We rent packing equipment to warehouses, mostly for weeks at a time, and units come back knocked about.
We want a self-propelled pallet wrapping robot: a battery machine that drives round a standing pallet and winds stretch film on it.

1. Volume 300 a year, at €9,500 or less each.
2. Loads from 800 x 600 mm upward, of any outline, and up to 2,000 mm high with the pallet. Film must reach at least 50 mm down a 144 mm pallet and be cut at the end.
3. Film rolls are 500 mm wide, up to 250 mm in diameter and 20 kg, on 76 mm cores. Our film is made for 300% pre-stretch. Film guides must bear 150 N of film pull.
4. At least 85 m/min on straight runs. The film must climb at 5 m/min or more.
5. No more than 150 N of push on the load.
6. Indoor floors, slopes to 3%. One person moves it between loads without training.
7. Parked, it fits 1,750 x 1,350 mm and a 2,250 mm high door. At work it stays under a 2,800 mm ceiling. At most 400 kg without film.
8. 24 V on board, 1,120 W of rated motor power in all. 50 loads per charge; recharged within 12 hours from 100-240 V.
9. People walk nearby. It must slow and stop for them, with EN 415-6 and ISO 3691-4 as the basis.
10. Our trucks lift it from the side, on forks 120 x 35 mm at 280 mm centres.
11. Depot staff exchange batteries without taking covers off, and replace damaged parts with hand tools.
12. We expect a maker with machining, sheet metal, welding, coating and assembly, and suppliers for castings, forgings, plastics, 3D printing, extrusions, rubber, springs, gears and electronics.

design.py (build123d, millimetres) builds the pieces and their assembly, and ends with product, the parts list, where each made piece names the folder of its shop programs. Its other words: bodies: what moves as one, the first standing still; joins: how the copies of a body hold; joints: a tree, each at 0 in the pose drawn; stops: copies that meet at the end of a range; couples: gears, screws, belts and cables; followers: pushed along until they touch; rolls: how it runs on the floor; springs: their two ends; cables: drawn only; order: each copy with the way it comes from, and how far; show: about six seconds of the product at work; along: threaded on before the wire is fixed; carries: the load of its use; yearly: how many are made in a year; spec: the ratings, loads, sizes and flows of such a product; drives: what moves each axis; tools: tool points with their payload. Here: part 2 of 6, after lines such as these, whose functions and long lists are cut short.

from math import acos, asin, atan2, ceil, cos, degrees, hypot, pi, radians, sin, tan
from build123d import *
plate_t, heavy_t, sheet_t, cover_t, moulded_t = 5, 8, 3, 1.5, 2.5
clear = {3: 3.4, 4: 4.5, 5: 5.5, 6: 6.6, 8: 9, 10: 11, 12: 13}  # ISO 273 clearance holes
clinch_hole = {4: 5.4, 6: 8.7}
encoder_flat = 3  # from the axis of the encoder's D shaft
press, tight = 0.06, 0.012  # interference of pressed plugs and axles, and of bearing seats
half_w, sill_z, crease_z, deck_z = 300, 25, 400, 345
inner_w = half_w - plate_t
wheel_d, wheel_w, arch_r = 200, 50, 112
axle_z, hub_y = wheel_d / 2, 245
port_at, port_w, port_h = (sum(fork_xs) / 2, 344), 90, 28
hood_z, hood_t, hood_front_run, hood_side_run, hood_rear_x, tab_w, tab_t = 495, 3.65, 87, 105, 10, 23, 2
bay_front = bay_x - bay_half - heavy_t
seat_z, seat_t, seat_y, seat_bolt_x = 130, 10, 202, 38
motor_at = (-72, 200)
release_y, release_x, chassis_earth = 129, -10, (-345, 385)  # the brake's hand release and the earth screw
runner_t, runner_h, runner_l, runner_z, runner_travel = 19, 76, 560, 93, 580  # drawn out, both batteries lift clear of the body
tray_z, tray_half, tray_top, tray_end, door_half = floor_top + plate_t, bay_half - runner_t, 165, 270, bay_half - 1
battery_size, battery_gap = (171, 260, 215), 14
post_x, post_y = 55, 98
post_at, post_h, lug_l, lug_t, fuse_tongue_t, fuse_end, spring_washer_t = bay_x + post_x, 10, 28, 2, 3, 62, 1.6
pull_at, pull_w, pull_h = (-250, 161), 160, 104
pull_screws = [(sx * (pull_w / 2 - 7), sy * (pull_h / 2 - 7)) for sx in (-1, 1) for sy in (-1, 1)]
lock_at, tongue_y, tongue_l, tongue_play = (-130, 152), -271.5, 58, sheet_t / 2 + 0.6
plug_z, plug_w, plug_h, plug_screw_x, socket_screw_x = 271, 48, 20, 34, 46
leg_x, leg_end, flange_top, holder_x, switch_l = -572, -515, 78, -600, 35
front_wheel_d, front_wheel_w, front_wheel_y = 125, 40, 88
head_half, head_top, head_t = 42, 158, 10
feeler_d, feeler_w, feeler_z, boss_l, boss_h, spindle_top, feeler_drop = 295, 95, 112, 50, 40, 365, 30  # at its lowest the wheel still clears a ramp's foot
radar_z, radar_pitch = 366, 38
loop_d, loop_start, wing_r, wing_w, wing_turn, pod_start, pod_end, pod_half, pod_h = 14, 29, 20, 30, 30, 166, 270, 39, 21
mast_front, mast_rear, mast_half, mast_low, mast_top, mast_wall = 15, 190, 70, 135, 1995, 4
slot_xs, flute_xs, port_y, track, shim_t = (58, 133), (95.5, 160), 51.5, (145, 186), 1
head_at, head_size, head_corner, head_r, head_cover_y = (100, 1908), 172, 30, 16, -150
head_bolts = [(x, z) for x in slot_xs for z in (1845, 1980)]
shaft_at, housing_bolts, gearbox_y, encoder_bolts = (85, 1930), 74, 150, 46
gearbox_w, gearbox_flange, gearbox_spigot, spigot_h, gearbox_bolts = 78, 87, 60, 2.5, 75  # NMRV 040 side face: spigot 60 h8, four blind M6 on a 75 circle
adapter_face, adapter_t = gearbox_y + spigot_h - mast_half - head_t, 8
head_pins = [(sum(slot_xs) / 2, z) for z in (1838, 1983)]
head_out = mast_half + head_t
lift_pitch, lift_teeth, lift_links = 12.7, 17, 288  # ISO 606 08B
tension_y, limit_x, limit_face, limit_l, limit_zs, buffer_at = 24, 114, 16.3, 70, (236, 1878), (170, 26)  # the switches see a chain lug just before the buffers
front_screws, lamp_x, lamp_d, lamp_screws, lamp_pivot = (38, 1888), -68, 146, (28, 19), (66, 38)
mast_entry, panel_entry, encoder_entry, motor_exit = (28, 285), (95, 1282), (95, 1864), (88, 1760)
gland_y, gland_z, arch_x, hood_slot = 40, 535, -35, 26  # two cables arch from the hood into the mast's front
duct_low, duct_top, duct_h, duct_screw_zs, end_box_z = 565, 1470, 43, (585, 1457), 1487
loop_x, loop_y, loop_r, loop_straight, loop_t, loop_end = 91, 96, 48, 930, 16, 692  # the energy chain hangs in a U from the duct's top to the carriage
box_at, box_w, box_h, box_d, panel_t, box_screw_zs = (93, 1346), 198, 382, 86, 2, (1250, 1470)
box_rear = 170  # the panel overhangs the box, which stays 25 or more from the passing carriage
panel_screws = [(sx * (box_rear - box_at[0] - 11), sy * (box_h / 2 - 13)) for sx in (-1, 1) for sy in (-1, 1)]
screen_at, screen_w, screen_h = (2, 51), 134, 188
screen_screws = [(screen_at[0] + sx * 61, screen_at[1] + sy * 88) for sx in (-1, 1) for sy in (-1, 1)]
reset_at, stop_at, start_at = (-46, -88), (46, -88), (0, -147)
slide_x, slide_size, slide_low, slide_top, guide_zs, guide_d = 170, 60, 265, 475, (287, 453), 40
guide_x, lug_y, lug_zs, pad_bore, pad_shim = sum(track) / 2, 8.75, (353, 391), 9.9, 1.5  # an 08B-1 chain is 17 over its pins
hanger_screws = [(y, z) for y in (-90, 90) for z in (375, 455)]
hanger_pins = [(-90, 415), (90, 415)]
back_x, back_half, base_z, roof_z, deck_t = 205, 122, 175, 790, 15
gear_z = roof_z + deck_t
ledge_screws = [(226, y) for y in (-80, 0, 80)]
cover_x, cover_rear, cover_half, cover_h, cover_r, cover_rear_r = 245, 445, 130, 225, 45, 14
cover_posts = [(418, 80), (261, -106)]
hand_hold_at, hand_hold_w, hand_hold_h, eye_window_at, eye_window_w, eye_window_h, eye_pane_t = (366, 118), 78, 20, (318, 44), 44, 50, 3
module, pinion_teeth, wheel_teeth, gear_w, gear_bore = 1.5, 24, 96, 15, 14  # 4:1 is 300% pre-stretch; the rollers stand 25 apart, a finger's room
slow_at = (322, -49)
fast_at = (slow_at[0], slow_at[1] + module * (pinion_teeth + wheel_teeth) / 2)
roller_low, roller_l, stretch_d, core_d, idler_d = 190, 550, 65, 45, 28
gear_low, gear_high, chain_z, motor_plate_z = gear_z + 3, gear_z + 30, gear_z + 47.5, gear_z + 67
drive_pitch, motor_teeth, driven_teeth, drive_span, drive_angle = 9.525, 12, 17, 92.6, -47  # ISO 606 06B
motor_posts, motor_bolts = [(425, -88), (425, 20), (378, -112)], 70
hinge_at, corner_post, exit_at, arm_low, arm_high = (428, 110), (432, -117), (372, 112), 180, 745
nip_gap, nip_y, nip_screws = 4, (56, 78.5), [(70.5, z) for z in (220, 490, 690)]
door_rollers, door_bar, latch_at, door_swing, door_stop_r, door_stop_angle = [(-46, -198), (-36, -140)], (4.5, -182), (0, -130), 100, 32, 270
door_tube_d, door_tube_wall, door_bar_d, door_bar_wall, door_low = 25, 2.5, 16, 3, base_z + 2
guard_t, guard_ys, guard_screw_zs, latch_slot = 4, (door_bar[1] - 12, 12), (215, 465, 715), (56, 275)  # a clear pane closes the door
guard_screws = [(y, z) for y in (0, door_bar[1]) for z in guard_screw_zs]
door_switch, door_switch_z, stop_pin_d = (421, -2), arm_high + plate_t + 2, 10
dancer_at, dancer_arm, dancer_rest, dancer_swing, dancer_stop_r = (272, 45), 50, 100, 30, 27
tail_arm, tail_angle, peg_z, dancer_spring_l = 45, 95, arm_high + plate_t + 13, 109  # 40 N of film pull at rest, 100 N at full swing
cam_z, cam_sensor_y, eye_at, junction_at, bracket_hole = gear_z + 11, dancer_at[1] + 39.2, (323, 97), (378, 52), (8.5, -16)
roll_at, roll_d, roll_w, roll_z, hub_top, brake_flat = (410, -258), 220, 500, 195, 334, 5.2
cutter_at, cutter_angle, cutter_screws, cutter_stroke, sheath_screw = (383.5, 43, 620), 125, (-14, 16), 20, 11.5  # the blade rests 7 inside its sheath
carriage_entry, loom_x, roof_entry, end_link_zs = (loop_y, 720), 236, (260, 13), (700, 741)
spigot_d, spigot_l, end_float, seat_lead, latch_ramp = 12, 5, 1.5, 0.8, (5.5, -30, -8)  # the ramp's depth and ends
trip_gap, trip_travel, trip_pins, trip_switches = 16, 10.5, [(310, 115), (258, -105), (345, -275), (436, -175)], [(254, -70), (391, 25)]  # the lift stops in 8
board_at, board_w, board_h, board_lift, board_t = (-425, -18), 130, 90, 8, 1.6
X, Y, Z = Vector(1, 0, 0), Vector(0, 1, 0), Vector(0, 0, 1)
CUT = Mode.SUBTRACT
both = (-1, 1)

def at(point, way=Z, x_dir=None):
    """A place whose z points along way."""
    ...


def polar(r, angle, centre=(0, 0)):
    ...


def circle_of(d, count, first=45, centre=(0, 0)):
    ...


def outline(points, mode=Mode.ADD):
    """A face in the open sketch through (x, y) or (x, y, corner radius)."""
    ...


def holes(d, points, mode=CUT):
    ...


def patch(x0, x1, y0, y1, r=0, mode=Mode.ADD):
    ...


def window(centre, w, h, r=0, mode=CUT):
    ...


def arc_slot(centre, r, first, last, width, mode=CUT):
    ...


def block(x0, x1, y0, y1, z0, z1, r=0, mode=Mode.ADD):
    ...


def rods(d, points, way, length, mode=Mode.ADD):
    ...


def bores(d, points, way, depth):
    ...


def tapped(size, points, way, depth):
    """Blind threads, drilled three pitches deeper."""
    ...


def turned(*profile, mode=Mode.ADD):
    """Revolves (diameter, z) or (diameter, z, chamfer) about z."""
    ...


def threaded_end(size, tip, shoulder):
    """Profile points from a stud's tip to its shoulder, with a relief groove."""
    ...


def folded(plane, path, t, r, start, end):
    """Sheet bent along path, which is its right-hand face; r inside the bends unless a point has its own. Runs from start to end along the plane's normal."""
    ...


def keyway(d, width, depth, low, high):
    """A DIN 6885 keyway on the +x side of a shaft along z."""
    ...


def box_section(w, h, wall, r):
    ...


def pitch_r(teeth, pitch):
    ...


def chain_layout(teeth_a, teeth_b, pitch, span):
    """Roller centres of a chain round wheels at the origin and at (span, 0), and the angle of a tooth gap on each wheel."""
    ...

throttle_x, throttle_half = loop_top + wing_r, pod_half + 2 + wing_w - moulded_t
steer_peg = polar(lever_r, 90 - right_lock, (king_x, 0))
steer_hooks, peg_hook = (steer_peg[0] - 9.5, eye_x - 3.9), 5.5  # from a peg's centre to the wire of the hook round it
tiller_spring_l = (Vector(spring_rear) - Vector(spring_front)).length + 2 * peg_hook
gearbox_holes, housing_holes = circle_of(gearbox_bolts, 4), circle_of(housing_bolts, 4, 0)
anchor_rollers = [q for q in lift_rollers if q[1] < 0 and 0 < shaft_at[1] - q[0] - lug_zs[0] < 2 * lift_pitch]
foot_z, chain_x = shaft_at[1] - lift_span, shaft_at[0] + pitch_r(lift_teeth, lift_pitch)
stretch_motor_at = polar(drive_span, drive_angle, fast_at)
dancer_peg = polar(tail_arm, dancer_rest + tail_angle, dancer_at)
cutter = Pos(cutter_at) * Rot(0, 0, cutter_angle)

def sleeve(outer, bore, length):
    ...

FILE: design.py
def wing_body(wall):
    """The wing's outside, or with wall its room. The grip loop in its notch is the stop."""
    (x, y), r = polar(wing_r, 180 - wing_turn), loop_d / 2 + 0.15
    half = [(32, 34, 7), (4, 44, 9), (-32, 26, 5), (-32, y + r, 5), (x + r, y + r, r)]
    with BuildPart() as p:
        with BuildSketch():
            outline([(16, 0, 10), *half, *[(a, -b, c) for a, b, c in half[::-1]]])
            if wall:
                offset(amount=-wall)
        extrude(amount=wing_w - wall, taper=1)
        fillet(p.faces().sort_by(Axis.Z)[-1].edges(), 1.5 * moulded_t - wall)
    return p.part


def make_thumb_wing():
    outside, room, roof = wing_body(0), wing_body(moulded_t), wing_w - moulded_t
    with BuildPart() as p:
        add(outside)
        add(room, mode=CUT)
        with BuildSketch(Plane.XY.offset(roof)):  # hub for the D shaft
            Circle(6)
        extrude(amount=-8, taper=0.5)
        fillet(p.edges().filter_by(GeomType.CIRCLE).filter_by(lambda e: e.is_closed).sort_by(Axis.Z)[-1], moulded_t / 2)
        with BuildSketch():
            Circle(4.05)
            patch(3.05, 5, -4, 4, mode=CUT)
        extrude(amount=roof, mode=CUT)
        bores(clear[4], [(0, 0, roof)], Z, moulded_t)
    return p.part


def hooked_spring(outer, bore, length, *pegs):
    """The room of an extension spring, with a cross hole (diameter, z) for each peg that its hooks go round."""
    tube = sleeve(outer, bore, length)
    with BuildPart() as p:
        add(tube)
        for d, z in pegs:
            bores(d + 0.1, [(0, -outer, z)], Y, 2 * outer)
    return p.part


def make_steering_spring():
    return hooked_spring(40, 30, steer_hooks[1] - steer_hooks[0], (20, steer_peg[0] - steer_hooks[0]))


def make_tiller_spring():
    return hooked_spring(18, 12.4, tiller_spring_l, (12, peg_hook), (12, tiller_spring_l - peg_hook))


def make_bumper_spring():
    return sleeve(20, 17.2, bay_front - leg_x)


# ================================================================ mast
def mast_section():
    """The extrusion's outline and its cable duct: T-slots 8, a shallow flute behind each, roller tracks at the rear, screw ports behind the slots."""
    face, inner = mast_half, mast_half - mast_wall
    slot, flute = ((-4.1, 0), (-4.1, 3), (-8.25, 3), (-8.25, 10), (8.25, 10), (8.25, 3), (4.1, 3), (4.1, 0)), ((-4, 0), (-3, 0.8), (3, 0.8), (4, 0))
    slots = [(x + u, face - d) for pair in zip(slot_xs, flute_xs) for x, shape in zip(pair, (slot, flute)) for u, d in shape]
    a, b = slot_xs
    half = [(mast_front, 56), (mast_front + 18, face), *slots, (mast_rear - 3, face), (mast_rear, face - 3), (mast_rear, 34), (track[1], 34), (track[1], inner), (track[0], inner), (track[0], 36), (track[0] - 4, 36),
            (track[0] - 4, 46), (b - 6, 46), (b - 6, 57), (b - 11.5, 57), (b - 11.5, inner), (a + 11.5, inner), (a + 11.5, 57), (a + 6, 57), (a + 6, 46), (a - 6, 46), (a - 6, 57), (41, 57)]
    duct = [(mast_front + mast_wall, 54), (34.5, inner), (46.5, inner), (46.5, 60.5), (38, 60.5)]
    return [half + [(x, -y) for x, y in half[::-1]], duct + [(x, -y) for x, y in duct[::-1]]]


mast_ports = [(x, s * port_y) for x in slot_xs for s in both]


def make_mast():
    rim, duct = mast_section()
    with BuildPart() as p:
        with BuildSketch(Plane.XY.offset(mast_low)):
            outline(rim)
            outline(duct, CUT)
            holes(5, mast_ports)
        extrude(amount=mast_top - mast_low)
        for z, way in ((mast_low, Z), (mast_top, -Z)):
            bores(6, [(*q, z) for q in mast_ports], way, 18)
        for s in both:
            bores(27, [(shaft_at[0], s * mast_half, shaft_at[1])], Y * -s, mast_wall)
            bores(5, [(x, s * mast_half, z) for x, z in head_pins], Y * -s, mast_wall)
        bores(24, [(mast_front, s * mast_entry[0], mast_entry[1]) for s in both], X, 26)
        for d, depth in ((16, mast_wall), (14, 26)):
            bores(d, [(mast_front, s * gland_y, gland_z) for s in both], X, depth)
        bores(4, [(mast_front, s * front_screws[0], front_screws[1]) for s in both], X, mast_wall)
        for d, (x, z) in ((20, panel_entry), (14, encoder_entry)):
            bores(d, [(x, -mast_half, z)], Y, mast_wall)
        for d, z in zip((12, 14), limit_zs):
            bores(d, [(limit_x, mast_half, z)], -Y, mast_wall)
        bores(20, [(motor_exit[0], mast_half, motor_exit[1])], -Y, mast_wall)
    return p.part


def mast_end():
    """What both end caps share."""
    holes(clear[6], mast_ports)
    holes(6, [(buffer_at[0], s * buffer_at[1]) for s in both])


def make_mast_foot():
    with BuildPart() as p:
        with BuildSketch():
            patch(mast_front + 12, mast_rear, 1 - mast_half, mast_half - 1, 5)
            mast_end()
            holes(clear[8], [(shaft_at[0], s * tension_y) for s in both])
        extrude(amount=plate_t)
    return p.part


def make_mast_cap():
    with BuildPart() as p:
        with BuildSketch():
            patch(mast_front - sheet_t, mast_rear, -mast_half, mast_half, 3)  # covers the mast's sawn end
            mast_end()
            holes(5, [(lamp_screws[0], s * lamp_screws[1]) for s in both])
            holes(12, [(lamp_screws[0], 0)])
        extrude(amount=plate_t)
    return p.part


def make_chain_guard():  # keeps fingers from the sprocket's nip; the buffers hold it
    with BuildPart() as p:
        folded(Plane.XZ, [(135, 95), (135, 0), (mast_rear - 7, 0)], tab_t, tab_t, -35, 35)
        bores(clear[6], [(buffer_at[0], s * buffer_at[1], 0) for s in both], Z, tab_t)
    return p.part


def make_head_front():
    with BuildPart() as p:
        with BuildSketch():
            patch(0.5 - mast_half, mast_half - 0.5, front_screws[1] - 22, mast_top, 3)
            holes(clear[4], [(s * front_screws[0], front_screws[1]) for s in both])
        extrude(amount=sheet_t)
    return p.part


def head_corners(grow=0):
    """The mast head's bevelled square, anticlockwise from its +x side."""
    a = head_size / 2 + grow
    b = head_size / 2 - head_corner + grow * tan(pi / 8)
    return [(a, b), (b, a), (-b, a), (-a, b), (-a, -b), (-b, -a), (b, -a), (a, -b)]


def make_head_plate():
    with BuildPart() as p:
        with BuildSketch():
            outline([(head_at[0] + x, head_at[1] + y, head_r) for x, y in head_corners()])
            holes(56.3, [shaft_at])
            holes(6, circle_of(housing_bolts, 4, 0, shaft_at))
            holes(clear[8], head_bolts)
            holes(14, [encoder_entry])
            holes(5, head_pins)
            holes(12, [(limit_x, limit_zs[1])])
        extrude(amount=head_t)
        for s in both:
            tapped(4, [(head_at[0] + 14, head_at[1] + s * head_size / 2, head_t / 2)], Y * -s, 8)
    return p.part


def make_encoder_housing():  # 6204 seat
    with BuildPart() as p:
        turned((47 - tight, -6, 0.5), (56, -6, 0.5), (56, 0), (86, 0, 0.5), (86, 8, 0.5), (56, 8), (56, 26, 0.5), (36, 26), (36, 16), (47 - tight, 16))
        bores(clear[6], [(*q, 0) for q in housing_holes], Z, 8)
        tapped(3, [(*q, 26) for q in circle_of(encoder_bolts, 2, 0)], -Z, 6)
    return p.part


def make_gearbox_adapter():  # 6204 seat; recess 60 H8 and bolt circle for the side face of an NMRV 040 worm gearbox
    face, back, recess = adapter_face, adapter_face - adapter_t, gearbox_spigot + 0.02
    with BuildPart() as p:
        turned((47 - tight, -6, 0.5), (56, -6, 0.5), (56, 0), (88, 0), (88, 8), (56, 8), (56, back), (92, back), (92, face, 0.5), (recess, face, 0.5), (recess, face - 3), (36, face - 3), (36, 16), (47 - tight, 16))
        bores(clear[6], [(*q, 0) for q in housing_holes], Z, 8)
        bores(clear[6], [(*q, face) for q in gearbox_holes], -Z, adapter_t)
        bores(11, [(*q, face) for q in housing_holes], -Z, adapter_t)  # screw and driver pass here
    return p.part


shaft_keys = [(20, -21, 1), (18, gearbox_y + 12, gearbox_y + 52)]  # diameter, from, to


def make_head_shaft():
    seat, end = head_out + 16, gearbox_y + 76
    with BuildPart() as p:
        turned((0, -seat - 26), (7.98, -seat - 26, 0.5), (7.98, -seat), (20, -seat, 1), (20, 3.6), (24, 3.6, 0.5), (24, seat - 14, 0.5), (20, seat - 14), (20, seat + 1), (19, seat + 1), (19, gearbox_y), (17.98, gearbox_y), (17.98, end, 1), (0, end))
        tapped(8, [(0, 0, end)], -Z, 15)
        block(encoder_flat, 4, -4, 4, -seat - 26, -seat - 9, mode=CUT)
        for d, low, high in shaft_keys:
            keyway(d, 6, 3.5, low, high)
    return p.part


def make_shaft_spacer():
    return sleeve(24, 21, head_out + 2 - 24)


def make_foot_axle():
    with BuildPart() as p:
        turned((0, -35), (15.96, -35, 1), (15.96, 9), (19, 9), (19, 35, 1), (0, 35))
        bores(8, [(-10, 0, s * tension_y) for s in both], X, 20)
    return p.part


def make_foot_spacer():  # a tension screw holds it against the idler's ring
    tube = sleeve(19, 16.2, 26)
    with BuildPart() as p:
        add(tube)
        bores(8.5, [(-10, 0, tension_y - 9)], X, 20)
    return p.part


def make_tension_spring():  # keeps the idler up against its screws, and these from turning
    return sleeve(13, 9.8, foot_z - 9.5 - mast_low)


def make_head_cover_rim():
    half = head_size / 2 + 0.3 + cover_t
    depth = -head_cover_y - mast_half - cover_t
    with BuildPart() as p:
        folded(Plane.XY, [(half, 0.1), *head_corners(0.3 + cover_t), (half, -0.1)], cover_t, head_r + 0.3, 0.5, depth)
        for s in both:
            bores(clear[4], [(14, s * half, head_t / 2)], Y * -s, cover_t)
    return p.part


def make_head_cover_face():
    with BuildPart() as p:
        with BuildSketch():
            outline([(*q, head_r + 0.3 + cover_t) for q in head_corners(0.3 + cover_t)])
        extrude(amount=cover_t)
    return p.part


def make_cable_duct():
    """Open to the rear: it covers the rising cables and guides the energy chain."""
    a, b = slot_xs
    with BuildPart() as p:
        folded(Plane.XY, [(a - 11, 0), (a + 11.5, 0), (a + 11.5, duct_h), (b + 5, duct_h)], cover_t, cover_t, duct_low, duct_top)
        bores(clear[8], [(a, 0, z) for z in duct_screw_zs], Y, cover_t)
    return p.part


def make_control_box():
    w, rear, h, relief = box_w / 2, box_rear - box_at[0], box_h / 2, 2 * cover_t + 0.5
    with BuildPart() as p:
        folded(Plane.XZ, [(-w, box_d), (-w, 0), (rear, 0), (rear, box_d)], cover_t, cover_t, relief - h, h - relief)
        folded(Plane.YZ, [(22 - h, box_d), (-h, box_d), (-h, 0), (h, 0), (h, box_d), (h - 22, box_d)], cover_t, cover_t, relief - w, rear - relief)
        bores(clinch_hole[4], [(*q, box_d) for q in panel_screws], -Z, cover_t)
        bores(clear[8], [(x - box_at[0], z - box_at[1], 0) for x in slot_xs for z in box_screw_zs], Z, cover_t)
        bores(24, [(panel_entry[0] - box_at[0], panel_entry[1] - box_at[1], 0)], Z, cover_t)
    return p.part


def make_control_panel():
    with BuildPart() as p:
        with BuildSketch():
            RectangleRounded(box_w, box_h, 8)
            window(screen_at, 111, 166, 2)
            holes(22.5, [reset_at, stop_at, start_at])  # IEC 60947-5-1 D22
            holes(clear[4], panel_screws + screen_screws)
        extrude(amount=panel_t)
    return p.part


# ================================================================ slide
def make_slide_tube():
    with BuildPart() as p:
        with BuildSketch(Plane.XY.offset(slide_low)):
            box_section(slide_size, slide_size, 5, 8)
        extrude(amount=slide_top - slide_low)
        bores(16, [(guide_x - slide_x, -slide_size / 2, z) for z in guide_zs], Y, slide_size)
    return p.part


def make_slide_plate():
    with BuildPart() as p:
        with BuildSketch():
            outline([(-45, slide_low, 8), (45, slide_low, 8), (106, 350, 15), (106, slide_top, 10), (-106, slide_top, 10), (-106, 350, 15)])
            holes(clear[6], hanger_screws)
            holes(8, hanger_pins)
        extrude(amount=plate_t)
    return p.part


def make_chain_lug():
    with BuildPart() as p:
        with BuildSketch():
            outline([(109, lug_zs[0], 3), (slide_x - slide_size / 2, lug_zs[0]), (slide_x - slide_size / 2, lug_zs[1] - 10), (126, lug_zs[1]), (109, lug_zs[1], 3)])
            holes(4.8, [(chain_x, shaft_at[1] - x) for x, _ in anchor_rollers])
        extrude(amount=plate_t)
    return p.part


def make_guide_axle():
    with BuildPart() as p:
        turned((0, -58), (10, -58, 0.5), (10, -41), (16 + press / 2, -41, 1), (16 + press / 2, 41, 1), (10, 41), (10, 58, 0.5), (0, 58))
    return p.part


def make_guide_roller():  # 6200 seat; its lip is caught between the bearing and the pad
    with BuildPart() as p:
        turned((29.9, -1, 0.5), (guide_d, -1, 1), (guide_d, 11, 1), (26, 11), (26, 9), (29.9, 9))
    return p.part


def make_guide_pad():  # caught between its axle and the mast's wall, and shimmed to 0.3 of play in each mast
    with BuildPart() as p:
        turned((pad_bore, 0, 0.5), (15, 0), (15, 1), (30, 1), (30, 15.7 - pad_shim, 2), (0, 15.7 - pad_shim), (0, 10), (pad_bore, 10))
    return p.part


# ================================================================ film carriage
def make_carriage_back():
    relief = 2 * sheet_t + 1
    with BuildPart() as p:
        folded(Plane.XY, [(278, back_half), (back_x, back_half), (back_x, -back_half), (300, -back_half)], sheet_t, sheet_t, base_z + relief, roof_z - relief)
        folded(Plane.XZ, [(240, roof_z), (back_x, roof_z), (back_x, base_z), (240, base_z)], sheet_t, sheet_t, relief - back_half, back_half - relief)
        for z, way in ((base_z, Z), (roof_z, -Z)):
            bores(clinch_hole[6], [(*q, z) for q in ledge_screws], way, sheet_t)
        bores(clinch_hole[6], [(back_x, *q) for q in hanger_screws], X, sheet_t)
        bores(8.4, [(back_x, *q) for q in hanger_pins], X, sheet_t)
        bores(22, [(back_x, *carriage_entry)], X, sheet_t)
        bores(clear[4], [(back_x, loop_y, z) for z in end_link_zs], X, sheet_t)
        bores(clear[6], [(dancer_peg[0], -back_half, peg_z)], Y, sheet_t)
        bores(4, [(back_x, *q) for q in nip_screws], X, sheet_t)
    return p.part


def make_nip_guard():  # closes the gap between the fast roller and the dancer's shaft, and holds the cables off the dancer
    x, (web, edge) = back_x + sheet_t, nip_y
    end = round(fast_at[0] - ((stretch_d / 2 + nip_gap) ** 2 - (web - fast_at[1]) ** 2) ** 0.5)
    with BuildPart() as p:
        folded(Plane.XY, [(x, edge), (x, web), (end, web)], sheet_t, sheet_t, roller_low, roller_low + roller_l)
        bores(clear[4], [(x, *q) for q in nip_screws], X, sheet_t)
        bores(22, [(loom_x, web, carriage_entry[1])], Y, sheet_t)
    return p.part


def carriage_holes():
    """What both carriage plates share."""
    holes(clear[6], ledge_screws)
    holes(clear[8], [hinge_at, corner_post])
    holes(clear[5], [exit_at])
    holes(28, [slow_at, fast_at])
    holes(19, [dancer_at])


def carriage_seats(room=0):
    """Diameter, depth and centres: 6003 and 6901 slip seats, and the seats of the posts' spigots, which set the plates to each other."""
    return [(35, 10 + room, [slow_at, fast_at]), (24, 6 + room, [dancer_at]), (spigot_d, spigot_l + 0.5, [hinge_at, corner_post])]


def cut_seats(z, way, room=0):
    for d, depth, centres in carriage_seats(room):
        bores(d, [(*q, z) for q in centres], way, depth)
        with Locations(*[at((*q, z), way) for q in centres]):
            Cone(d / 2 + seat_lead, d / 2, seat_lead, align=(Align.CENTER, Align.CENTER, Align.MIN), mode=CUT)


def base_outline():
    x, y = roll_at
    outline([(back_x, -back_half, 5), (x - 70, y - 58, 58), (x + 60, y - 58, 58), (cover_rear, -cover_half), (cover_rear, cover_half, cover_rear_r), (back_x, cover_half, 5)])


stop_pins = [polar(door_stop_r, door_stop_angle, hinge_at), polar(dancer_stop_r, dancer_rest - dancer_swing / 2, dancer_at)]


def make_carriage_base():
    depth, *ends = latch_ramp
    x, reach = cover_rear + 1, depth / tan(radians(30))
    with BuildPart() as p:
        with BuildSketch():
            base_outline()
            carriage_holes()
            holes(clear[10], [roll_at])
            holes(12, trip_switches)
            holes(9.5, trip_pins)
            holes(6.3, [(hinge_at[0] + latch_at[0], hinge_at[1] + latch_at[1])])
            holes(stop_pin_d, stop_pins)
        extrude(amount=deck_t)
        cut_seats(deck_t, -Z)
        with BuildSketch(Plane.XZ.offset(-ends[0])):  # a 30 degree ramp lifts the latch as the door is pushed shut
            outline([(x, deck_t - depth), (x, deck_t), (x - reach, deck_t)])
        extrude(amount=ends[0] - ends[1], mode=CUT)
        with Locations(*[(x, y, deck_t) for y in ends]):
            Cone(0, reach, depth, align=(Align.CENTER, Align.CENTER, Align.MAX), mode=CUT)
    return p.part


def make_trip_plate():  # hangs under the whole carriage; whatever lifts it stops the drives
    with BuildPart() as p:
        with BuildSketch():
            base_outline()
            holes(clear[4], trip_pins)
        extrude(amount=sheet_t)
    return p.part


def make_trip_pin():  # loose in the base, so that the plate can also tilt
    length = trip_gap + deck_t
    with BuildPart() as p:
        turned((0, 0), (8, 0, 0.5), (8, length), (14, length), (14, length + 2, 0.5), (0, length + 2))
        tapped(4, [(0, 0, 0)], Z, 9)
    return p.part


bracket_screws = [(x + s * bracket_hole[0], y + k * bracket_hole[1]) for x, y, k in ((dancer_at[0], cam_sensor_y, -1), (*eye_at, 1)) for s in both]
junction_screws = [(junction_at[0], junction_at[1] + s * 26) for s in both]
roof_studs = motor_posts + cover_posts
cutter_hangers = [(x, -32, roof_z - cutter_at[2]) for x in cutter_screws]


def make_carriage_roof():
    with BuildPart() as p:
        with BuildSketch():
            outline([(back_x, -back_half, 8), (cover_x + cover_r, -cover_half), (cover_rear, -cover_half, cover_rear_r), (cover_rear, cover_half, cover_rear_r), (cover_x + cover_r, cover_half), (back_x, back_half, 8)])
            carriage_holes()
            holes(6, roof_studs)
            holes(4, bracket_screws + junction_screws)
            holes(12, [door_switch])
            holes(5, [tuple((cutter * Pos(q)).position)[:2] for q in cutter_hangers])
            holes(24, [roof_entry])
        extrude(amount=deck_t)
        cut_seats(0, Z, end_float)
    return p.part


def make_carriage_post():
    length, spigot = roof_z - base_z, spigot_d - 0.03
    with BuildPart() as p:
        turned((0, -spigot_l), (spigot, -spigot_l, 0.5), (spigot, 0), (16, 0), (16, length), (spigot, length), (spigot, length + spigot_l, 0.5), (0, length + spigot_l))
        tapped(8, [(0, 0, -spigot_l)], Z, 18)
        tapped(8, [(0, 0, length + spigot_l)], -Z, 18)
    return p.part


def bored_tube(outer, bore, seat, depth):
    with BuildPart() as p:
        turned((seat, 0, 0.3), (outer, 0), (outer, roller_l), (seat, roller_l, 0.3), (seat, roller_l - depth), (bore, roller_l - depth), (bore, depth), (seat, depth))
    return p.part


def make_roller_core():
    return bored_tube(core_d, core_d - 6, core_d - 5, 21)


def make_idler_tube():  # 6901 seats
    return bored_tube(idler_d, idler_d - 6, 24 - tight, 6)


def make_roller_covering():
    return sleeve(stretch_d, core_d + 0.1, roller_l - 4)


def roller_stub(neck, journal, end=0, key_l=0):
    """A plug for the roller's core with a 6003 journal; z = 0 is the core's end. With end it has a keyed gear seat."""
    plug = core_d - 5 + press
    with BuildPart() as p:
        seat = [(17, journal, 0.3), (gear_bore - 0.02, journal), (gear_bore - 0.02, end, 0.5), (0, end)] if end else [(17, journal, 0.5), (0, journal)]
        turned((0, -20), (plug, -20, 1), (plug, 0), (core_d, 0), (core_d, 3, 0.5), (22, 3), (22, neck, 0.3), (17, neck), *seat)
        if end:
            keyway(gear_bore, 5, 3, journal + 2, journal + 2 + key_l)
            tapped(5, [(0, 0, end)], -Z, 11)
    return p.part


roller_top = roller_low + roller_l


def make_lower_stub():
    return roller_stub(roller_low - base_z, roller_low - base_z + 10)


def make_slow_stub():
    return roller_stub(roof_z - roller_top, gear_low - roller_top, gear_high - 0.5 - roller_top, 22)


def make_fast_stub():
    return roller_stub(roof_z - roller_top, gear_low - roller_top, chain_z + 2 - roller_top, 40)


def spur_gear(teeth, hub_d):  # 20 degree involute, 0.1 backlash
    pitch = module * teeth / 2
    base, tip, root = pitch * cos(radians(20)), pitch + module, pitch - 1.25 * module
    involute = lambda r: tan(acos(min(base / r, 1))) - acos(min(base / r, 1))
    half = lambda r: degrees((pi * module / 2 - 0.1) / (2 * pitch) + involute(pitch) - involute(r))
    start = max(base, root)
    with BuildPart() as p:
        with BuildSketch():
            with BuildLine():
                for k in range(teeth):
                    middle = k * 360 / teeth
                    for s in both:
                        ThreePointArc(*[polar(r, middle + s * half(r)) for r in (start, pitch, tip)])
                        if root < base:
                            Line(polar(root, middle + s * half(start)), polar(start, middle + s * half(start)))
                    Line(polar(tip, middle - half(tip)), polar(tip, middle + half(tip)))
                    Line(polar(root, middle + half(start)), polar(root, middle + 360 / teeth - half(start)))
            make_face()
        extrude(amount=gear_w)
        rods(hub_d, [(0, 0, gear_w)], Z, gear_high - gear_low - gear_w)
        keyed_bore(gear_bore, 5.05, 2.3, 0, gear_high - gear_low)  # DIN 6885, D10
    return p.part


def keyed_bore(d, width, depth, low, high):
    bores(d, [(0, 0, low)], Z, high - low)
    block(0, d / 2 + depth, -width / 2, width / 2, low, high, mode=CUT)


def make_pinion():
    return spur_gear(pinion_teeth, 24)


def make_gear_wheel():
    return spur_gear(wheel_teeth, 32)


def pillar(length):
    """A 12 mm pillar with an M6 stud below and an M6 thread above."""
    with BuildPart() as p:
        turned((0, -11), *threaded_end(6, -11, 0), (12, 0), (12, length, 0.5), (0, length))
        tapped(6, [(0, 0, length)], -Z, 14)
    return p.part


def make_motor_pillar():
    return pillar(motor_plate_z - gear_z)


def make_cover_pillar():
    return pillar(cover_h - cover_t)


def make_motor_plate():
    with BuildPart() as p:
        with BuildSketch():
            outline([(338, -90, 10), (366, -125, 10), (390, -125, 10), (437, -100, 10), (437, 32, 10), (338, 12, 10)])
            with Locations(*motor_posts):  # the plate slides to tension the chain
                SlotCenterToCenter(5, clear[6], rotation=drive_angle, mode=CUT)
            holes(clear[5], circle_of(motor_bolts, 4, 0, stretch_motor_at))
            holes(50.3, [stretch_motor_at])
        extrude(amount=plate_t)
    return p.part


def idler_pin(length):
    """Carries a 6901 bearing, length above the face that it is screwed to."""
    with BuildPart() as p:
        turned((0, 0), (15, 0, 0.3), (15, length), (12, length), (12, length + 6, 0.5), (0, length + 6))
        if length < 20:
            bores(5, [(0, 0, 0)], Z, length + 6)
        else:
            tapped(5, [(0, 0, 0)], Z, 13)
    return p.part


def make_idler_pin():
    return idler_pin(roller_low - arm_low - plate_t)


def make_idler_foot():
    return idler_pin(roller_low - base_z)


def make_idler_hanger():
    return idler_pin(roof_z - roller_top)


def make_door_arm():
    with BuildPart() as p:
        with BuildSketch():
            outline([(18, 20, 17), (18, -202, 14), (-62, -213, 14), (-48, -126, 14), (-15, -121, 6), (-15, -50, 10), (-44, -30, 25), (-44, 20, 14)])
            holes(25.3, [(0, 0)])
            holes(clear[5], door_rollers)
            holes(16.3, [door_bar])
            holes(12.5, [latch_at])
            arc_slot((0, 0), door_stop_r, door_stop_angle - door_swing + 0.35, door_stop_angle - 0.35, stop_pin_d + 0.4)
        extrude(amount=plate_t)
    return p.part


def door_upright(d, wall, low, high):
    """A tube from height low to high, tapped on its +x side for the guard."""
    tube = sleeve(d, d - 2 * wall, high - low)
    with BuildPart() as p:
        add(tube)
        bores(4, [(0, 0, z - low) for z in guard_screw_zs], X, d / 2)
    return p.part


def make_door_tube():
    return door_upright(door_tube_d, door_tube_wall, door_low, roof_z - 2.6)


def make_door_bar():
    return door_upright(door_bar_d, door_bar_wall, arm_low, arm_high + plate_t)


def make_door_guard():  # its holes leave room to expand, and its slot lets two fingers lift the latch
    (a, b), y, r, top = guard_ys, latch_at[1], latch_slot[0] / 2, latch_slot[1]
    with BuildPart() as p:
        with BuildSketch():
            outline([(a, roller_low, 6), (y - r, roller_low, 6), (y - r, top, 20), (y + r, top, 20), (y + r, roller_low, 6), (b, roller_low, 6), (b, roller_top, 6), (a, roller_top, 6)])
            holes(clear[5], guard_screws)
        extrude(amount=guard_t)
    return p.part


def make_dancer_shaft():  # 6901 journals
    top = cam_z + heavy_t - 0.5
    with BuildPart() as p:
        turned((0, base_z - 6), (12, base_z - 6, 0.5), (12, base_z), (16, base_z, 0.3), (16, roof_z, 0.3), (12, roof_z), (12, top, 0.5), (0, top))
        block(4.5, 7, -7, 7, cam_z, top, mode=CUT)
        tapped(5, [(0, 0, top)], -Z, 11)
    return p.part


def make_dancer_arm():
    with BuildPart() as p:
        with BuildSketch():
            outline([(-15, -15, 14), (36, -20, 14), (dancer_arm + 11, -11, 9), (dancer_arm + 11, 11, 9), (36, 20, 10), (9, 20, 6), (8, tail_arm + 11, 10), (-16, tail_arm + 11, 10)])
            holes(16.2, [(0, 0)])
            holes(clear[5], [(dancer_arm, 0)])
            holes(12.2, [polar(tail_arm, tail_angle)])
            arc_slot((0, 0), dancer_stop_r, 0.4 - dancer_swing / 2, dancer_swing / 2 - 0.4, stop_pin_d + 0.4)
        extrude(amount=plate_t)
    return p.part


def make_dancer_cam():  # its eccentric rim draws 2 away from the analogue sensor over the swing
    with BuildPart() as p:
        with BuildSketch():
            with Locations((0, -4)):
                Circle(16)
            holes(12.15, [(0, 0)])
            patch(4.6, 8, -6, 6)
        extrude(amount=heavy_t)
    return p.part


def make_dancer_peg():
    z = peg_z - arm_high
    with BuildPart() as p:
        turned((0, 0), (12, 0, 0.5), (12, z - 1.5), (8, z - 1.5), (8, z + 1.5), (12, z + 1.5), (12, z + 4, 0.7), (0, z + 4))
    return p.part


def make_dancer_spring():
    return hooked_spring(22, 16, dancer_spring_l, (12, peg_hook))


def make_cutter_bracket():
    top = roof_z - cutter_at[2]
    with BuildPart() as p:
        folded(Plane.YZ, [(-15, -15), (-15, top), (-42, top)], sheet_t, sheet_t, cutter_screws[0] - 7, cutter_screws[1] + 7)
        bores(clear[4], [(x, -15, 0) for x in cutter_screws], -Y, sheet_t)
        bores(clear[5], cutter_hangers, -Z, sheet_t)
    return p.part


def make_blade_sheath():  # only the blade passes its slit; a blunt wing fills the nip between the solenoid and the fast roller
    roller, half, tail = tuple((cutter.inverse() * Pos(fast_at)).position)[:2], 15.3, -11
    with BuildPart() as p:
        with BuildSketch():
            outline([(tail, 3), (31, 3), (31, half), roller, (tail, half)])
            holes(stretch_d + 2 * nip_gap, [roller])
        extrude(amount=half + 3, both=True)
        block(tail, 28, -half, half, -half, half, mode=CUT)
        block(18, 28, 0, roller[1], -half, half, mode=CUT)
        block(28, 31, -15, 15, -12, 12)
        with BuildSketch():
            outline([(31, -7.5), (63, -7.5, 3), (63, 7.5, 3), (31, 7.5)])
        extrude(amount=12, both=True)
        block(28, 60.6, -5.5, 5.5, -10, 10, mode=CUT)
        block(60, 63, -0.7, 2.4, -10, 10, mode=CUT)
        bores(clear[3], [(28, s * sheath_screw, 0) for s in both], X, 3)
    return p.part


def sensor_bracket(height, d, heights):
    with BuildPart() as p:
        folded(Plane.YZ, [(-23, 0), (2, 0), (2, height)], tab_t, tab_t, -14, 14)
        bores(clear[4], [(s * bracket_hole[0], bracket_hole[1], 0) for s in both], Z, tab_t)
        bores(d, [(0, 0, z) for z in heights], Y, tab_t)
    return p.part


eye_zs = (41, 61)


def make_cam_sensor_bracket():
    return sensor_bracket(26, 8.3, [cam_z + heavy_t / 2 - gear_z])


def make_photocell_bracket():
    return sensor_bracket(68, clear[4], eye_zs)


def cover_outline(inset=0, mode=Mode.ADD):
    front, rear, half = cover_x + inset, cover_rear - inset, cover_half - inset
    outline([(front, -half, cover_r - inset), (rear, -half, cover_rear_r - inset), (rear, half, cover_rear_r - inset), (front, half, cover_r - inset)], mode)


def make_cover_wall():  # its seam, in the middle of the rear, is TIG welded and ground flush
    with BuildPart() as p:
        with BuildSketch():
            cover_outline()
            cover_outline(cover_t, CUT)
        extrude(amount=cover_h - cover_t)
        with BuildSketch(Plane.XZ):
            with Locations(hand_hold_at):
                SlotOverall(hand_hold_w, hand_hold_h)
            with Locations(*[(x, 150 + 11 * k) for x in (340, 394) for k in range(6)]):
                SlotOverall(34, 4)  # vents
        extrude(amount=cover_half, both=True, mode=CUT)
        with BuildSketch(Plane.XZ):
            window(eye_window_at, eye_window_w, eye_window_h, 3, Mode.ADD)
        extrude(amount=-cover_half, mode=CUT)
    return p.part


def make_photocell_pane():  # keeps fingers from the drive chain
    with BuildPart() as p:
        with BuildSketch():
            window((0, 0), eye_window_w + 10, eye_window_h + 10, 3, Mode.ADD)
        extrude(amount=eye_pane_t)
    return p.part


def make_cover_top():
    with BuildPart() as p:
        with BuildSketch():
            cover_outline()
            holes(clear[6], cover_posts)
        extrude(amount=cover_t)
    return p.part


def make_roll_spindle():  # 6003 and 6001 journals
    with BuildPart() as p:
        turned((0, base_z), (30, base_z, 0.5), (30, base_z + 8, 0.5), (22, base_z + 8), (22, base_z + 11, 0.3), (17, base_z + 11), (17, base_z + 23, 0.3), (16, base_z + 23), (16, hub_top - 12), (12, hub_top - 12), (12, hub_top + 12, 0.5), (10, hub_top + 12), (10, hub_top + 50, 1), (0, hub_top + 50))
        block(brake_flat, 7, -7, 7, hub_top + 1, hub_top + 12, mode=CUT)
        tapped(10, [(0, 0, base_z)], Z, 13)
    return p.part

def make_roll_hub():  # for a 76 mm film core
    low = base_z + 9
    with BuildPart() as p:
        turned((35 - press, low, 0.5), (110, low, 1), (110, roll_z, 1), (75, roll_z), (75, hub_top - 16), (66, hub_top), (28 - press, hub_top, 0.5), (28 - press, hub_top - 12), (24, hub_top - 12), (24, low + 12), (35 - press, low + 12))
    return p.part


def make_brake_felt():
    return sleeve(58, 30, 3)


def make_brake_disc():
    with BuildPart() as p:
        with BuildSketch():
            Circle(29)
            holes(12.3, [(0, 0)])
            patch(brake_flat + 0.2, 8, -6, 6)
        extrude(amount=sheet_t)
    return p.part


def make_brake_spring():
    return sleeve(19, 14, 24)


def make_end_washer():
    return sleeve(24, clear[8], sheet_t)


def make_gear_washer():
    return sleeve(19, clear[5], sheet_t)


# ================================================================ standard parts
# The robot shakes: every machine screw goes in with medium thread lock, and nuts on what turns lock themselves.
def hexagon(across_flats, low, high, mode=Mode.ADD):
    with BuildSketch(Plane.XY.offset(low)) as plan:
        RegularPolygon(across_flats / 2, 6, major_radius=False)
    extrude(plan.sketch, high - low, mode=mode)


flats = {4: 7, 5: 8, 6: 10, 8: 13, 10: 16, 12: 18, 16: 24}


def cap_screw(size, length):
    head = {3: 5.5, 4: 7, 5: 8.5, 6: 10, 8: 13, 10: 16}[size]
    with BuildPart() as p:
        turned((0, -length), (size, -length, 0.12 * min(size, 5)), (size, 0), (head, 0), (head, size, 0.09 * size), (0, size))
        hexagon({3: 2.5, 4: 3, 5: 4, 6: 5, 8: 6, 10: 8}[size], 0.45 * size, size, CUT)
    return p.part


def button_screw(size, length):
    head, high = {4: 7.6, 5: 9.5, 6: 10.5, 8: 14, 10: 17.5}[size], 0.55 * size
    with BuildPart() as p:
        turned((0, -length), (size, -length, 0.12 * min(size, 5)), (size, 0), (head, 0), (head, 0.15 * high), (0.9 * head, 0.4 * high), (0.42 * head, high), (0, high))
        hexagon({4: 2.5, 5: 3, 6: 4, 8: 5, 10: 6}[size] * 0.9, 0.4 * high, high, CUT)
    return p.part


def hex_screw(size, length):
    with BuildPart() as p:
        turned((0, -length), (size, -length, 0.6), (size, 0), (0, 0))
        hexagon(flats[size], 0, {6: 4, 8: 5.3}[size])
    return p.part


def tapping_screw(length):
    with BuildPart() as p:
        turned((0, -length), (0.8, -length), (4.2, 3.4 - length), (4.2, 0), (8, 0), (8, 2), (5.2, 3.5), (0, 3.5))
    return p.part


def nut(size, height, across_flats=0, collar=0):
    with BuildPart() as p:
        hexagon(across_flats or flats[size], 0, height)
        if collar:
            turned((0, height), (0.94 * flats[size], height), (0.8 * flats[size], height + collar), (0, height + collar))
        bores(size, [(0, 0, 0)], Z, height + collar)
    return p.part


def clinch_nut(size):
    body, height = {4: (7.9, 2), 6: (11, 4)}[size]
    with BuildPart() as p:
        turned((size, -0.9), (clinch_hole[size], -0.9), (clinch_hole[size], 0), (body, 0), (body, height), (size, height))
    return p.part


def slot_nut():
    with BuildPart() as p:
        block(-8, 8, -10, 10, -6, 0)
        block(-3.9, 3.9, -10, 10, 0, 2)
        bores(8, [(0, 0, -6)], Z, 8)
    return p.part


def spring_pin(d, length):
    with BuildPart() as p:
        turned((0.6 * d, 0), (d, 0, d / 10), (d, length, d / 10), (0.6 * d, length))
    return p.part


def key(size, length):
    """Its underside is x = 0; it runs along z from 0."""
    with BuildPart() as p:
        with BuildSketch(Plane.YZ):
            with Locations((0, length / 2)):
                SlotOverall(length, size, rotation=90)
        extrude(amount=size)
    return p.part


bearings = {6205: (25, 33.6, 52, 15), 6204: (20, 28.6, 47, 14), 6003: (17, 22.8, 35, 10), 6001: (12, 17.1, 28, 8), 6901: (12, 15.8, 24, 6), 6200: (10, 16.4, 30, 9)}


def inner_ring(number):
    bore, race, _, width = bearings[number]
    low, high = 0.3 * width, 0.7 * width
    return revolved((bore, 0), (race, 0), (race, low), (race + 1.6, low), (race + 1.6, high), (race, high), (race, width), (bore, width))


def outer_ring(number):
    _, race, outside, width = bearings[number]
    low, high, lip = 0.3 * width - 0.05, 0.7 * width + 0.05, race + 0.6
    return revolved((lip, 0), (outside, 0), (outside, width), (lip, width), (lip, high), (lip + 1.6, high), (lip + 1.6, low), (lip, low))


def revolved(*profile):
    with BuildPart() as p:
        turned(*profile)
    return p.part


# ================================================================ bought units
def drive_axle():  # along z
    with BuildPart() as p:
        rods(44, [(0, 0, 3 - hub_y)], Z, 2 * hub_y - 6)
        with BuildSketch(Plane.XY.offset(85)):
            outline([(78, -66, 62), (50, 70, 50), (-50, 178, 55), (-152, 112, 55), (-55, -62, 55)])
        extrude(amount=75)
        for s in both:
            block(-50, 50, 20, seat_z - axle_z, s * seat_y - 25, s * seat_y + 25)
            block(-22, 22, 0, 20, s * seat_y - 25, s * seat_y + 25)
            bores(clear[10], [(k * seat_bolt_x, 20, s * seat_y) for k in both], Y, 10)
            bores(25.2, [(0, 0, s * (hub_y - 3))], Z * -s, hub_y - 103)
    return p.part


def traction_motor():  # with its brake and the yoke of its hand release
    with BuildPart() as p:
        turned((0, 85), (112, 85), (112, 73), (104, 73), (104, -95), (112, -95), (112, -105), (94, -105), (94, -148, 4), (0, -148))
        block(44, release_x - motor_at[0], -7, 7, -release_y - 7, -release_y + 7)
        bores(8, [(release_x - motor_at[0], 0, -release_y)], -X, 12)
        block(-25, 25, 45, 68, -30, 30, 4)
    return p.part


def release_lever():
    with BuildPart() as p:
        turned((0, -10), (8, -10, 0.8), (8, 0), (10, 0), (10, 115), (0, 115))
        with Locations((0, 0, 122)):
            Sphere(12.5)
    return p.part


def half_shaft():
    with BuildPart() as p:
        turned((0, 100.2), (25, 100.2), (25, hub_y), (19.98, hub_y), (19.98, hub_y + 29), (12, hub_y + 29), (12, hub_y + 50, 1), (0, hub_y + 50))
        block(8, 12.5, -3, 3, hub_y + 2, hub_y + 27)
    return p.part


def tyre(outer, inner, width, shoulder):
    with BuildPart() as p:
        with BuildSketch(Plane.XZ):
            outline([(inner / 2, -width / 2), (outer / 2, -width / 2, shoulder), (outer / 2, width / 2, shoulder), (inner / 2, width / 2)])
        revolve(axis=Axis.Z)
    return p.part


def spoked_rim(d, width, hub_d, hub_low, hub_high):
    with BuildPart() as p:
        turned((d - 12, -width / 2), (d, -width / 2), (d, width / 2), (d - 12, width / 2))
        rods(hub_d, [(0, 0, hub_low)], Z, hub_high - hub_low)
        with BuildSketch(Plane.XY.offset(hub_high - 10)):
            with PolarLocations((d + hub_d) / 4 - 4, 5):
                Rectangle((d - hub_d) / 2, d / 6)
        extrude(amount=10)
    return p.part


wheel_y = half_w - 1 - wheel_w / 2


def right_rim():
    blank = spoked_rim(146, wheel_w, 44, hub_y - wheel_y, 15)
    with BuildPart() as p:
        add(blank)
        keyed_bore(20, 6, 2.8, hub_y - wheel_y, 15)
        bores(30, [(0, 0, hub_y + 30 - wheel_y)], Z, 20)
    return p.part


def left_hub():
    with BuildPart() as p:
        turned((0, hub_y - wheel_y), (44, hub_y - wheel_y), (44, -10), (80, -10), (80, 20), (32, 20), (32, hub_y + 30 - wheel_y), (0, hub_y + 30 - wheel_y))
        keyed_bore(20, 6, 2.8, hub_y - wheel_y, 15)
    return p.part


def front_rim():
    blank = spoked_rim(100, front_wheel_w, 34, -20, 15)
    with BuildPart() as p:
        add(blank)
        bores(20.2, [(0, 0, -20)], Z, 35)
    return p.part


def feeler_tyre():
    r, h = feeler_d / 2, feeler_w / 2
    with BuildPart() as p:
        with BuildSketch(Plane.XZ):
            outline([(80, 8 - h), (100, -h, 20), (r, -h, 24), (r, h, 24), (100, h, 20), (80, h - 8)])
            for z in (-16, 0, 16):
                window((r, z), 6, 3)
        revolve(axis=Axis.Z)
        with Locations(*[Rot(0, 0, k * 10) * Pos(r - 5, 0, s * (h - 5)) * Rot(0, s * 45, 0) for k in range(36) for s in both]):
            Box(30, 4, 10, mode=CUT)  # shoulder tread
    return p.part


def feeler_rim():
    half = [(40, 2), (126, 2), (140, 30), (154, 33), (154, 39.5), (160, 39.5)]
    with BuildPart() as p:
        turned((20.2, -39), (40, -39), *[(d, -z) for d, z in half], *half[::-1], (40, 54), (20.2, 54))
        bores(16, [(*q, -2) for q in circle_of(84, 4)], Z, 4)
    return p.part


def star_knob():
    with BuildPart() as p:
        turned((0, 0), (10, 0, 0.8), (10, 22), (18, 22), (18, 30), (36, 30), (36, 42, 2), (0, 42))
        bores(12, [(*q, 30) for q in circle_of(42, 6)], Z, 12)
    return p.part


def eye_bolt(size, length, outer, bore, thick):
    """The eye's centre is the origin; the shank runs along z."""
    with BuildPart() as p:
        rods(outer, [(0, -thick / 2, 0)], Y, thick)
        rods(size, [(0, 0, 0.4 * outer)], Z, length - 0.4 * outer)
        bores(bore, [(0, -thick / 2, 0)], Y, thick)
    return p.part


def battery():
    w, length, h = battery_size
    with BuildPart() as p:
        block(-w / 2, w / 2, -length / 2, length / 2, 0, h, 8)
        chamfer(p.faces().sort_by(Axis.Z)[0].edges(), 3)
        rods(18, [(post_x, s * post_y, h) for s in both], Z, post_h)
        bores(6, [(post_x, s * post_y, h + post_h) for s in both], -Z, 13)
    return p.part


def terminal_fuse():
    """Its tongue lies on the post; the fuse stands beside it toward +x."""
    with BuildPart() as p:
        block(-6, lug_l + 6, -6, 6, 0, fuse_tongue_t, 4)
        block(lug_l + 3, fuse_end, -11, 11, 1 - post_h, 16, 3)
        bores(6.4, [(0, 0, 0)], Z, fuse_tongue_t)
    return p.part


def terminal_lug():
    """The barrel points toward +x."""
    with BuildPart() as p:
        block(-6, 14, -6, 6, 0, lug_t, 4)
        rods(9, [(11, 0, 4.4)], X, lug_l - 11)
        bores(6.4, [(0, 0, 0)], Z, lug_t)
    return p.part


def terminal_cap():
    """Grips the post and covers lug and screw; open toward +x for the lead."""
    room = post_h + 10
    with BuildPart() as p:
        turned((0, 0), (23, 0), (23, room + 2.5, 1.5), (0, room + 2.5))
        block(0, lug_l + 2, -8.5, 8.5, post_h - 2, room + 2.5, 2)
        bores(17.8, [(0, 0, 0)], Z, room)
        block(0, lug_l + 2, -6.2, 6.2, 0, room, mode=CUT)
    return p.part


def drawer_pull():
    with BuildPart() as p:
        block(-pull_w / 2, pull_w / 2, -pull_h / 2, pull_h / 2, 0, 2, 10)
        block(15 - pull_w / 2, pull_w / 2 - 15, 15 - pull_h / 2, pull_h / 2 - 15, -20, 0, 8)
        block(17 - pull_w / 2, pull_w / 2 - 17, 17 - pull_h / 2, pull_h / 2 - 17, -18, 2, 6, CUT)
        block(23 - pull_w / 2, pull_w / 2 - 23, -14, pull_h / 2 - 16, -2, 1, 7)
        rods(4, [(16 - pull_w / 2, pull_h / 2 - 24, -2)], X, pull_w - 32)
        bores(clear[4], [(*q, 0) for q in pull_screws], Z, 2)
    return p.part


def lock_core():
    depth = half_w + tongue_y - sheet_t / 2
    with BuildPart() as p:
        turned((0, 2), (13, 2), (13, 0.1), (9.8, 0.1), (9.8, -depth), (0, -depth))
        block(-3.5, 3.5, -3.5, 3.5, 0.2 - depth - sheet_t, -depth)
        block(-1, 1, -4, 4, 0.8, 2, mode=CUT)
        bores(4, [(0, 0, -depth - sheet_t)], Z, 10)
    return p.part


def drawer_plug():  # its nose floats 1.5 each way inside the flange
    w, h = plug_w / 2, plug_h / 2
    with BuildPart() as p:
        block(-plug_screw_x - 6, plug_screw_x + 6, -14, 14, 0, 4, 3)
        block(-w - 2, w + 2, -13, 13, 0, 26, 3)
        block(-w, w, -h, h, -18, 0, 4)
        chamfer(p.faces().sort_by(Axis.Z)[0].edges(), 2.5)
        bores(clear[4], [(s * plug_screw_x, 0, 0) for s in both], Z, 4)
    return p.part


def drawer_socket():  # its funnel and the plug's bevel gather 5 each way
    depth, w, h = inner_w - tray_end - plate_t - 1, plug_w / 2 + 0.3, plug_h / 2 + 0.3
    with BuildPart() as p:
        block(-socket_screw_x - 6, socket_screw_x + 6, -15, 15, 0, 4, 3)
        block(-w - 5, w + 5, -15, 15, 0, depth, 3)
        block(-w, w, -h, h, 5, depth, 4, CUT)
        chamfer(p.faces().sort_by(Axis.Z)[-1].inner_wires()[0].edges(), 2.5)
        bores(clear[4], [(s * socket_screw_x, 0, 0) for s in both], Z, 4)
    return p.part


def slide_member(start, end, half, inside, low, floor, high, size=0, screws=()):
    """One channel of a telescopic slide along x; its web lies between low and floor."""
    with BuildPart() as p:
        block(start, end, -half, half, low, high)
        if inside:
            block(start, end, -inside, inside, floor, high, mode=CUT)
        if screws:
            bores(size, [(x, 0, low) for x in screws], Z, floor - low)
    return p.part


def runner(*section):
    return slide_member(tray_end - runner_l, tray_end, *section)


def rubber_buffer(d, height, stud, thread=6):
    return revolved((0, -stud), (thread, -stud), (thread, 0), (d, 0), (d, height, 1), (0, height))


def e_clip():  # DIN 6799, 12
    with BuildPart() as p:
        with BuildSketch():
            Circle(11.5)
            Circle(6, mode=CUT)
            patch(0, 12, -5.1, 5.1, mode=CUT)
        extrude(amount=1.3)
    return p.part


def port_module():
    """Snaps into a side plate, whose face is z = 0."""
    w, h = port_w / 2, port_h / 2
    with BuildPart() as p:
        block(-w - 2, w + 2, -h - 2, h + 2, 0, 1.5, 2)
        block(0.1 - w, w - 0.1, 0.1 - h, h - 0.1, -32, 0)
        block(-w - 0.5, w + 0.5, -6, 6, -plate_t - 2, -plate_t - 0.05)
        block(2 - w, w - 2, 2 - h, h - 2, -16, 1.5, 2, CUT)
        block(-14, 14, -8, 8, -16, -6, 2)
    return p.part


def pocket_pull():  # its floor keeps fingers from the gears
    """Snaps into the cover's wall, whose face is z = 0."""
    with BuildPart() as p:
        for margin, low, high, mode in ((3, 0, 1, Mode.ADD), (-0.2, -18, 0, Mode.ADD), (-3, -16.5, 1, CUT)):
            with BuildSketch(Plane.XY.offset(low)):
                SlotOverall(hand_hold_w + margin, hand_hold_h + margin)
            extrude(amount=high - low, mode=mode)
        for s in both:
            block(-10, 10, *sorted((s * (hand_hold_h / 2 - 1), s * (hand_hold_h / 2 + 0.5))), -cover_t - 2, -cover_t - 0.05)
    return p.part


def electrical_unit(length, width, height, fins=0):
    """A housed unit with two screw ears."""
    with BuildPart() as p:
        block(-length / 2 - 12, length / 2 + 12, -min(width / 2, 20), min(width / 2, 20), 0, 3, 3)
        block(-length / 2, length / 2, -width / 2, width / 2, 0, height, 3)
        if fins:
            with Locations((0, 0, height)), GridLocations(1, (width - 10) / fins, 1, fins):
                Box(length, 4, 16, mode=CUT)
        bores(clear[4], [(s * (length / 2 + 6), 0, 0) for s in both], Z, 3)
    return p.part


def board_standoff():
    with BuildPart() as p:
        hexagon(5.5, 0, board_lift)
        rods(3, [(0, 0, 0)], -Z, 5)
        bores(3, [(0, 0, board_lift)], -Z, 6)
    return p.part


def plunger_switch():
    with BuildPart() as p:
        block(-11, 11, -9, 9, -38, 0, 2)
        turned((0, 0), (12, 0), (12, 14), (0, 14))
        bores(7.2, [(0, 0, 14)], -Z, 30)
    return p.part


def radar():
    half = radar_pitch / 2
    with BuildPart() as p:
        block(-half - 6, half + 6, -half - 6, half + 6, 0, 4, 5)
        turned((0, 4), (40, 4), (40, 26, 5), (0, 26))
        bores(clear[4], [(a * half, b * half, 0) for a in both for b in both], Z, 4)
    return p.part


def throttle_body():
    with BuildPart() as p:
        Box(40, 24, 46)
        bores(8.1, [(0, 0, -23)], Z, 46)
    return p.part


def throttle_shaft():
    end = throttle_half
    with BuildPart() as p:
        rods(8, [(0, 0, -end)], Z, 2 * end)
        for s in both:
            block(3, 5, -4, 4, *sorted((s * (pod_half + 2), s * end)), mode=CUT)
            bores(4, [(0, 0, s * end)], Z * -s, 12)
    return p.part


def sprocket(teeth, pitch, roller, width, hub_d, hub_low, hub_high, bore, key_w=0):  # ISO 606
    r = pitch_r(teeth, pitch)
    with BuildPart() as p:
        with BuildSketch():
            Circle(r + 0.36 * roller)
            with PolarLocations(r, teeth):
                Circle(roller / 2 + 0.1, mode=CUT)
                Polygon((-0.2 * roller, -0.46 * roller), (0.5 * roller, -0.82 * roller), (0.5 * roller, 0.82 * roller), (-0.2 * roller, 0.46 * roller), align=None, mode=CUT)
        extrude(amount=width / 2, both=True)
        rods(hub_d, [(0, 0, hub_low)], Z, hub_high - hub_low)
        keyed_bore(bore, key_w, 0.46 * key_w, hub_low, hub_high) if key_w else bores(bore, [(0, 0, hub_low)], Z, hub_high - hub_low)
    return p.part


def roller_chain(teeth_a, teeth_b, pitch, span, roller, gap, width, depth, anchors=()):
    rollers, leave, _ = chain_layout(teeth_a, teeth_b, pitch, span)
    with BuildPart() as p:
        with BuildSketch(Plane.XY.offset(gap / 2), Plane.XY.offset(-width / 2)):
            for grow, mode in ((depth / 2, Mode.ADD), (-depth / 2, CUT)):
                ra, rb = pitch_r(teeth_a, pitch) + grow, pitch_r(teeth_b, pitch) + grow
                with BuildLine():
                    a = ThreePointArc(polar(ra, leave), (-ra, 0), polar(ra, -leave))
                    b = ThreePointArc(polar(rb, leave, (span, 0)), (span + rb, 0), polar(rb, -leave, (span, 0)))
                    Line(a @ 0, b @ 0)
                    Line(a @ 1, b @ 1)
                make_face(mode=mode)
        extrude(amount=(width - gap) / 2)
        rods(roller, [(*q, -gap / 2) for q in rollers], Z, gap)
        if anchors:
            bores(4.5, [(*q, -width / 2) for q in anchors], Z, width)
    return p.part


def anchor_link():
    reach = lug_y + plate_t
    with BuildPart() as p:
        with BuildSketch(Plane.XY.offset(reach), Plane.XY.offset(-reach - 1.5)):
            with Locations((lift_pitch / 2, 0)):
                SlotCenterToCenter(lift_pitch, 10.5)
        extrude(amount=1.5)
        rods(4.45, [(x, 0, -reach) for x in (0, lift_pitch)], Z, 2 * reach)
    return p.part


gearbox_faces = [(spigot_h, Z), (gearbox_w - spigot_h, -Z)]
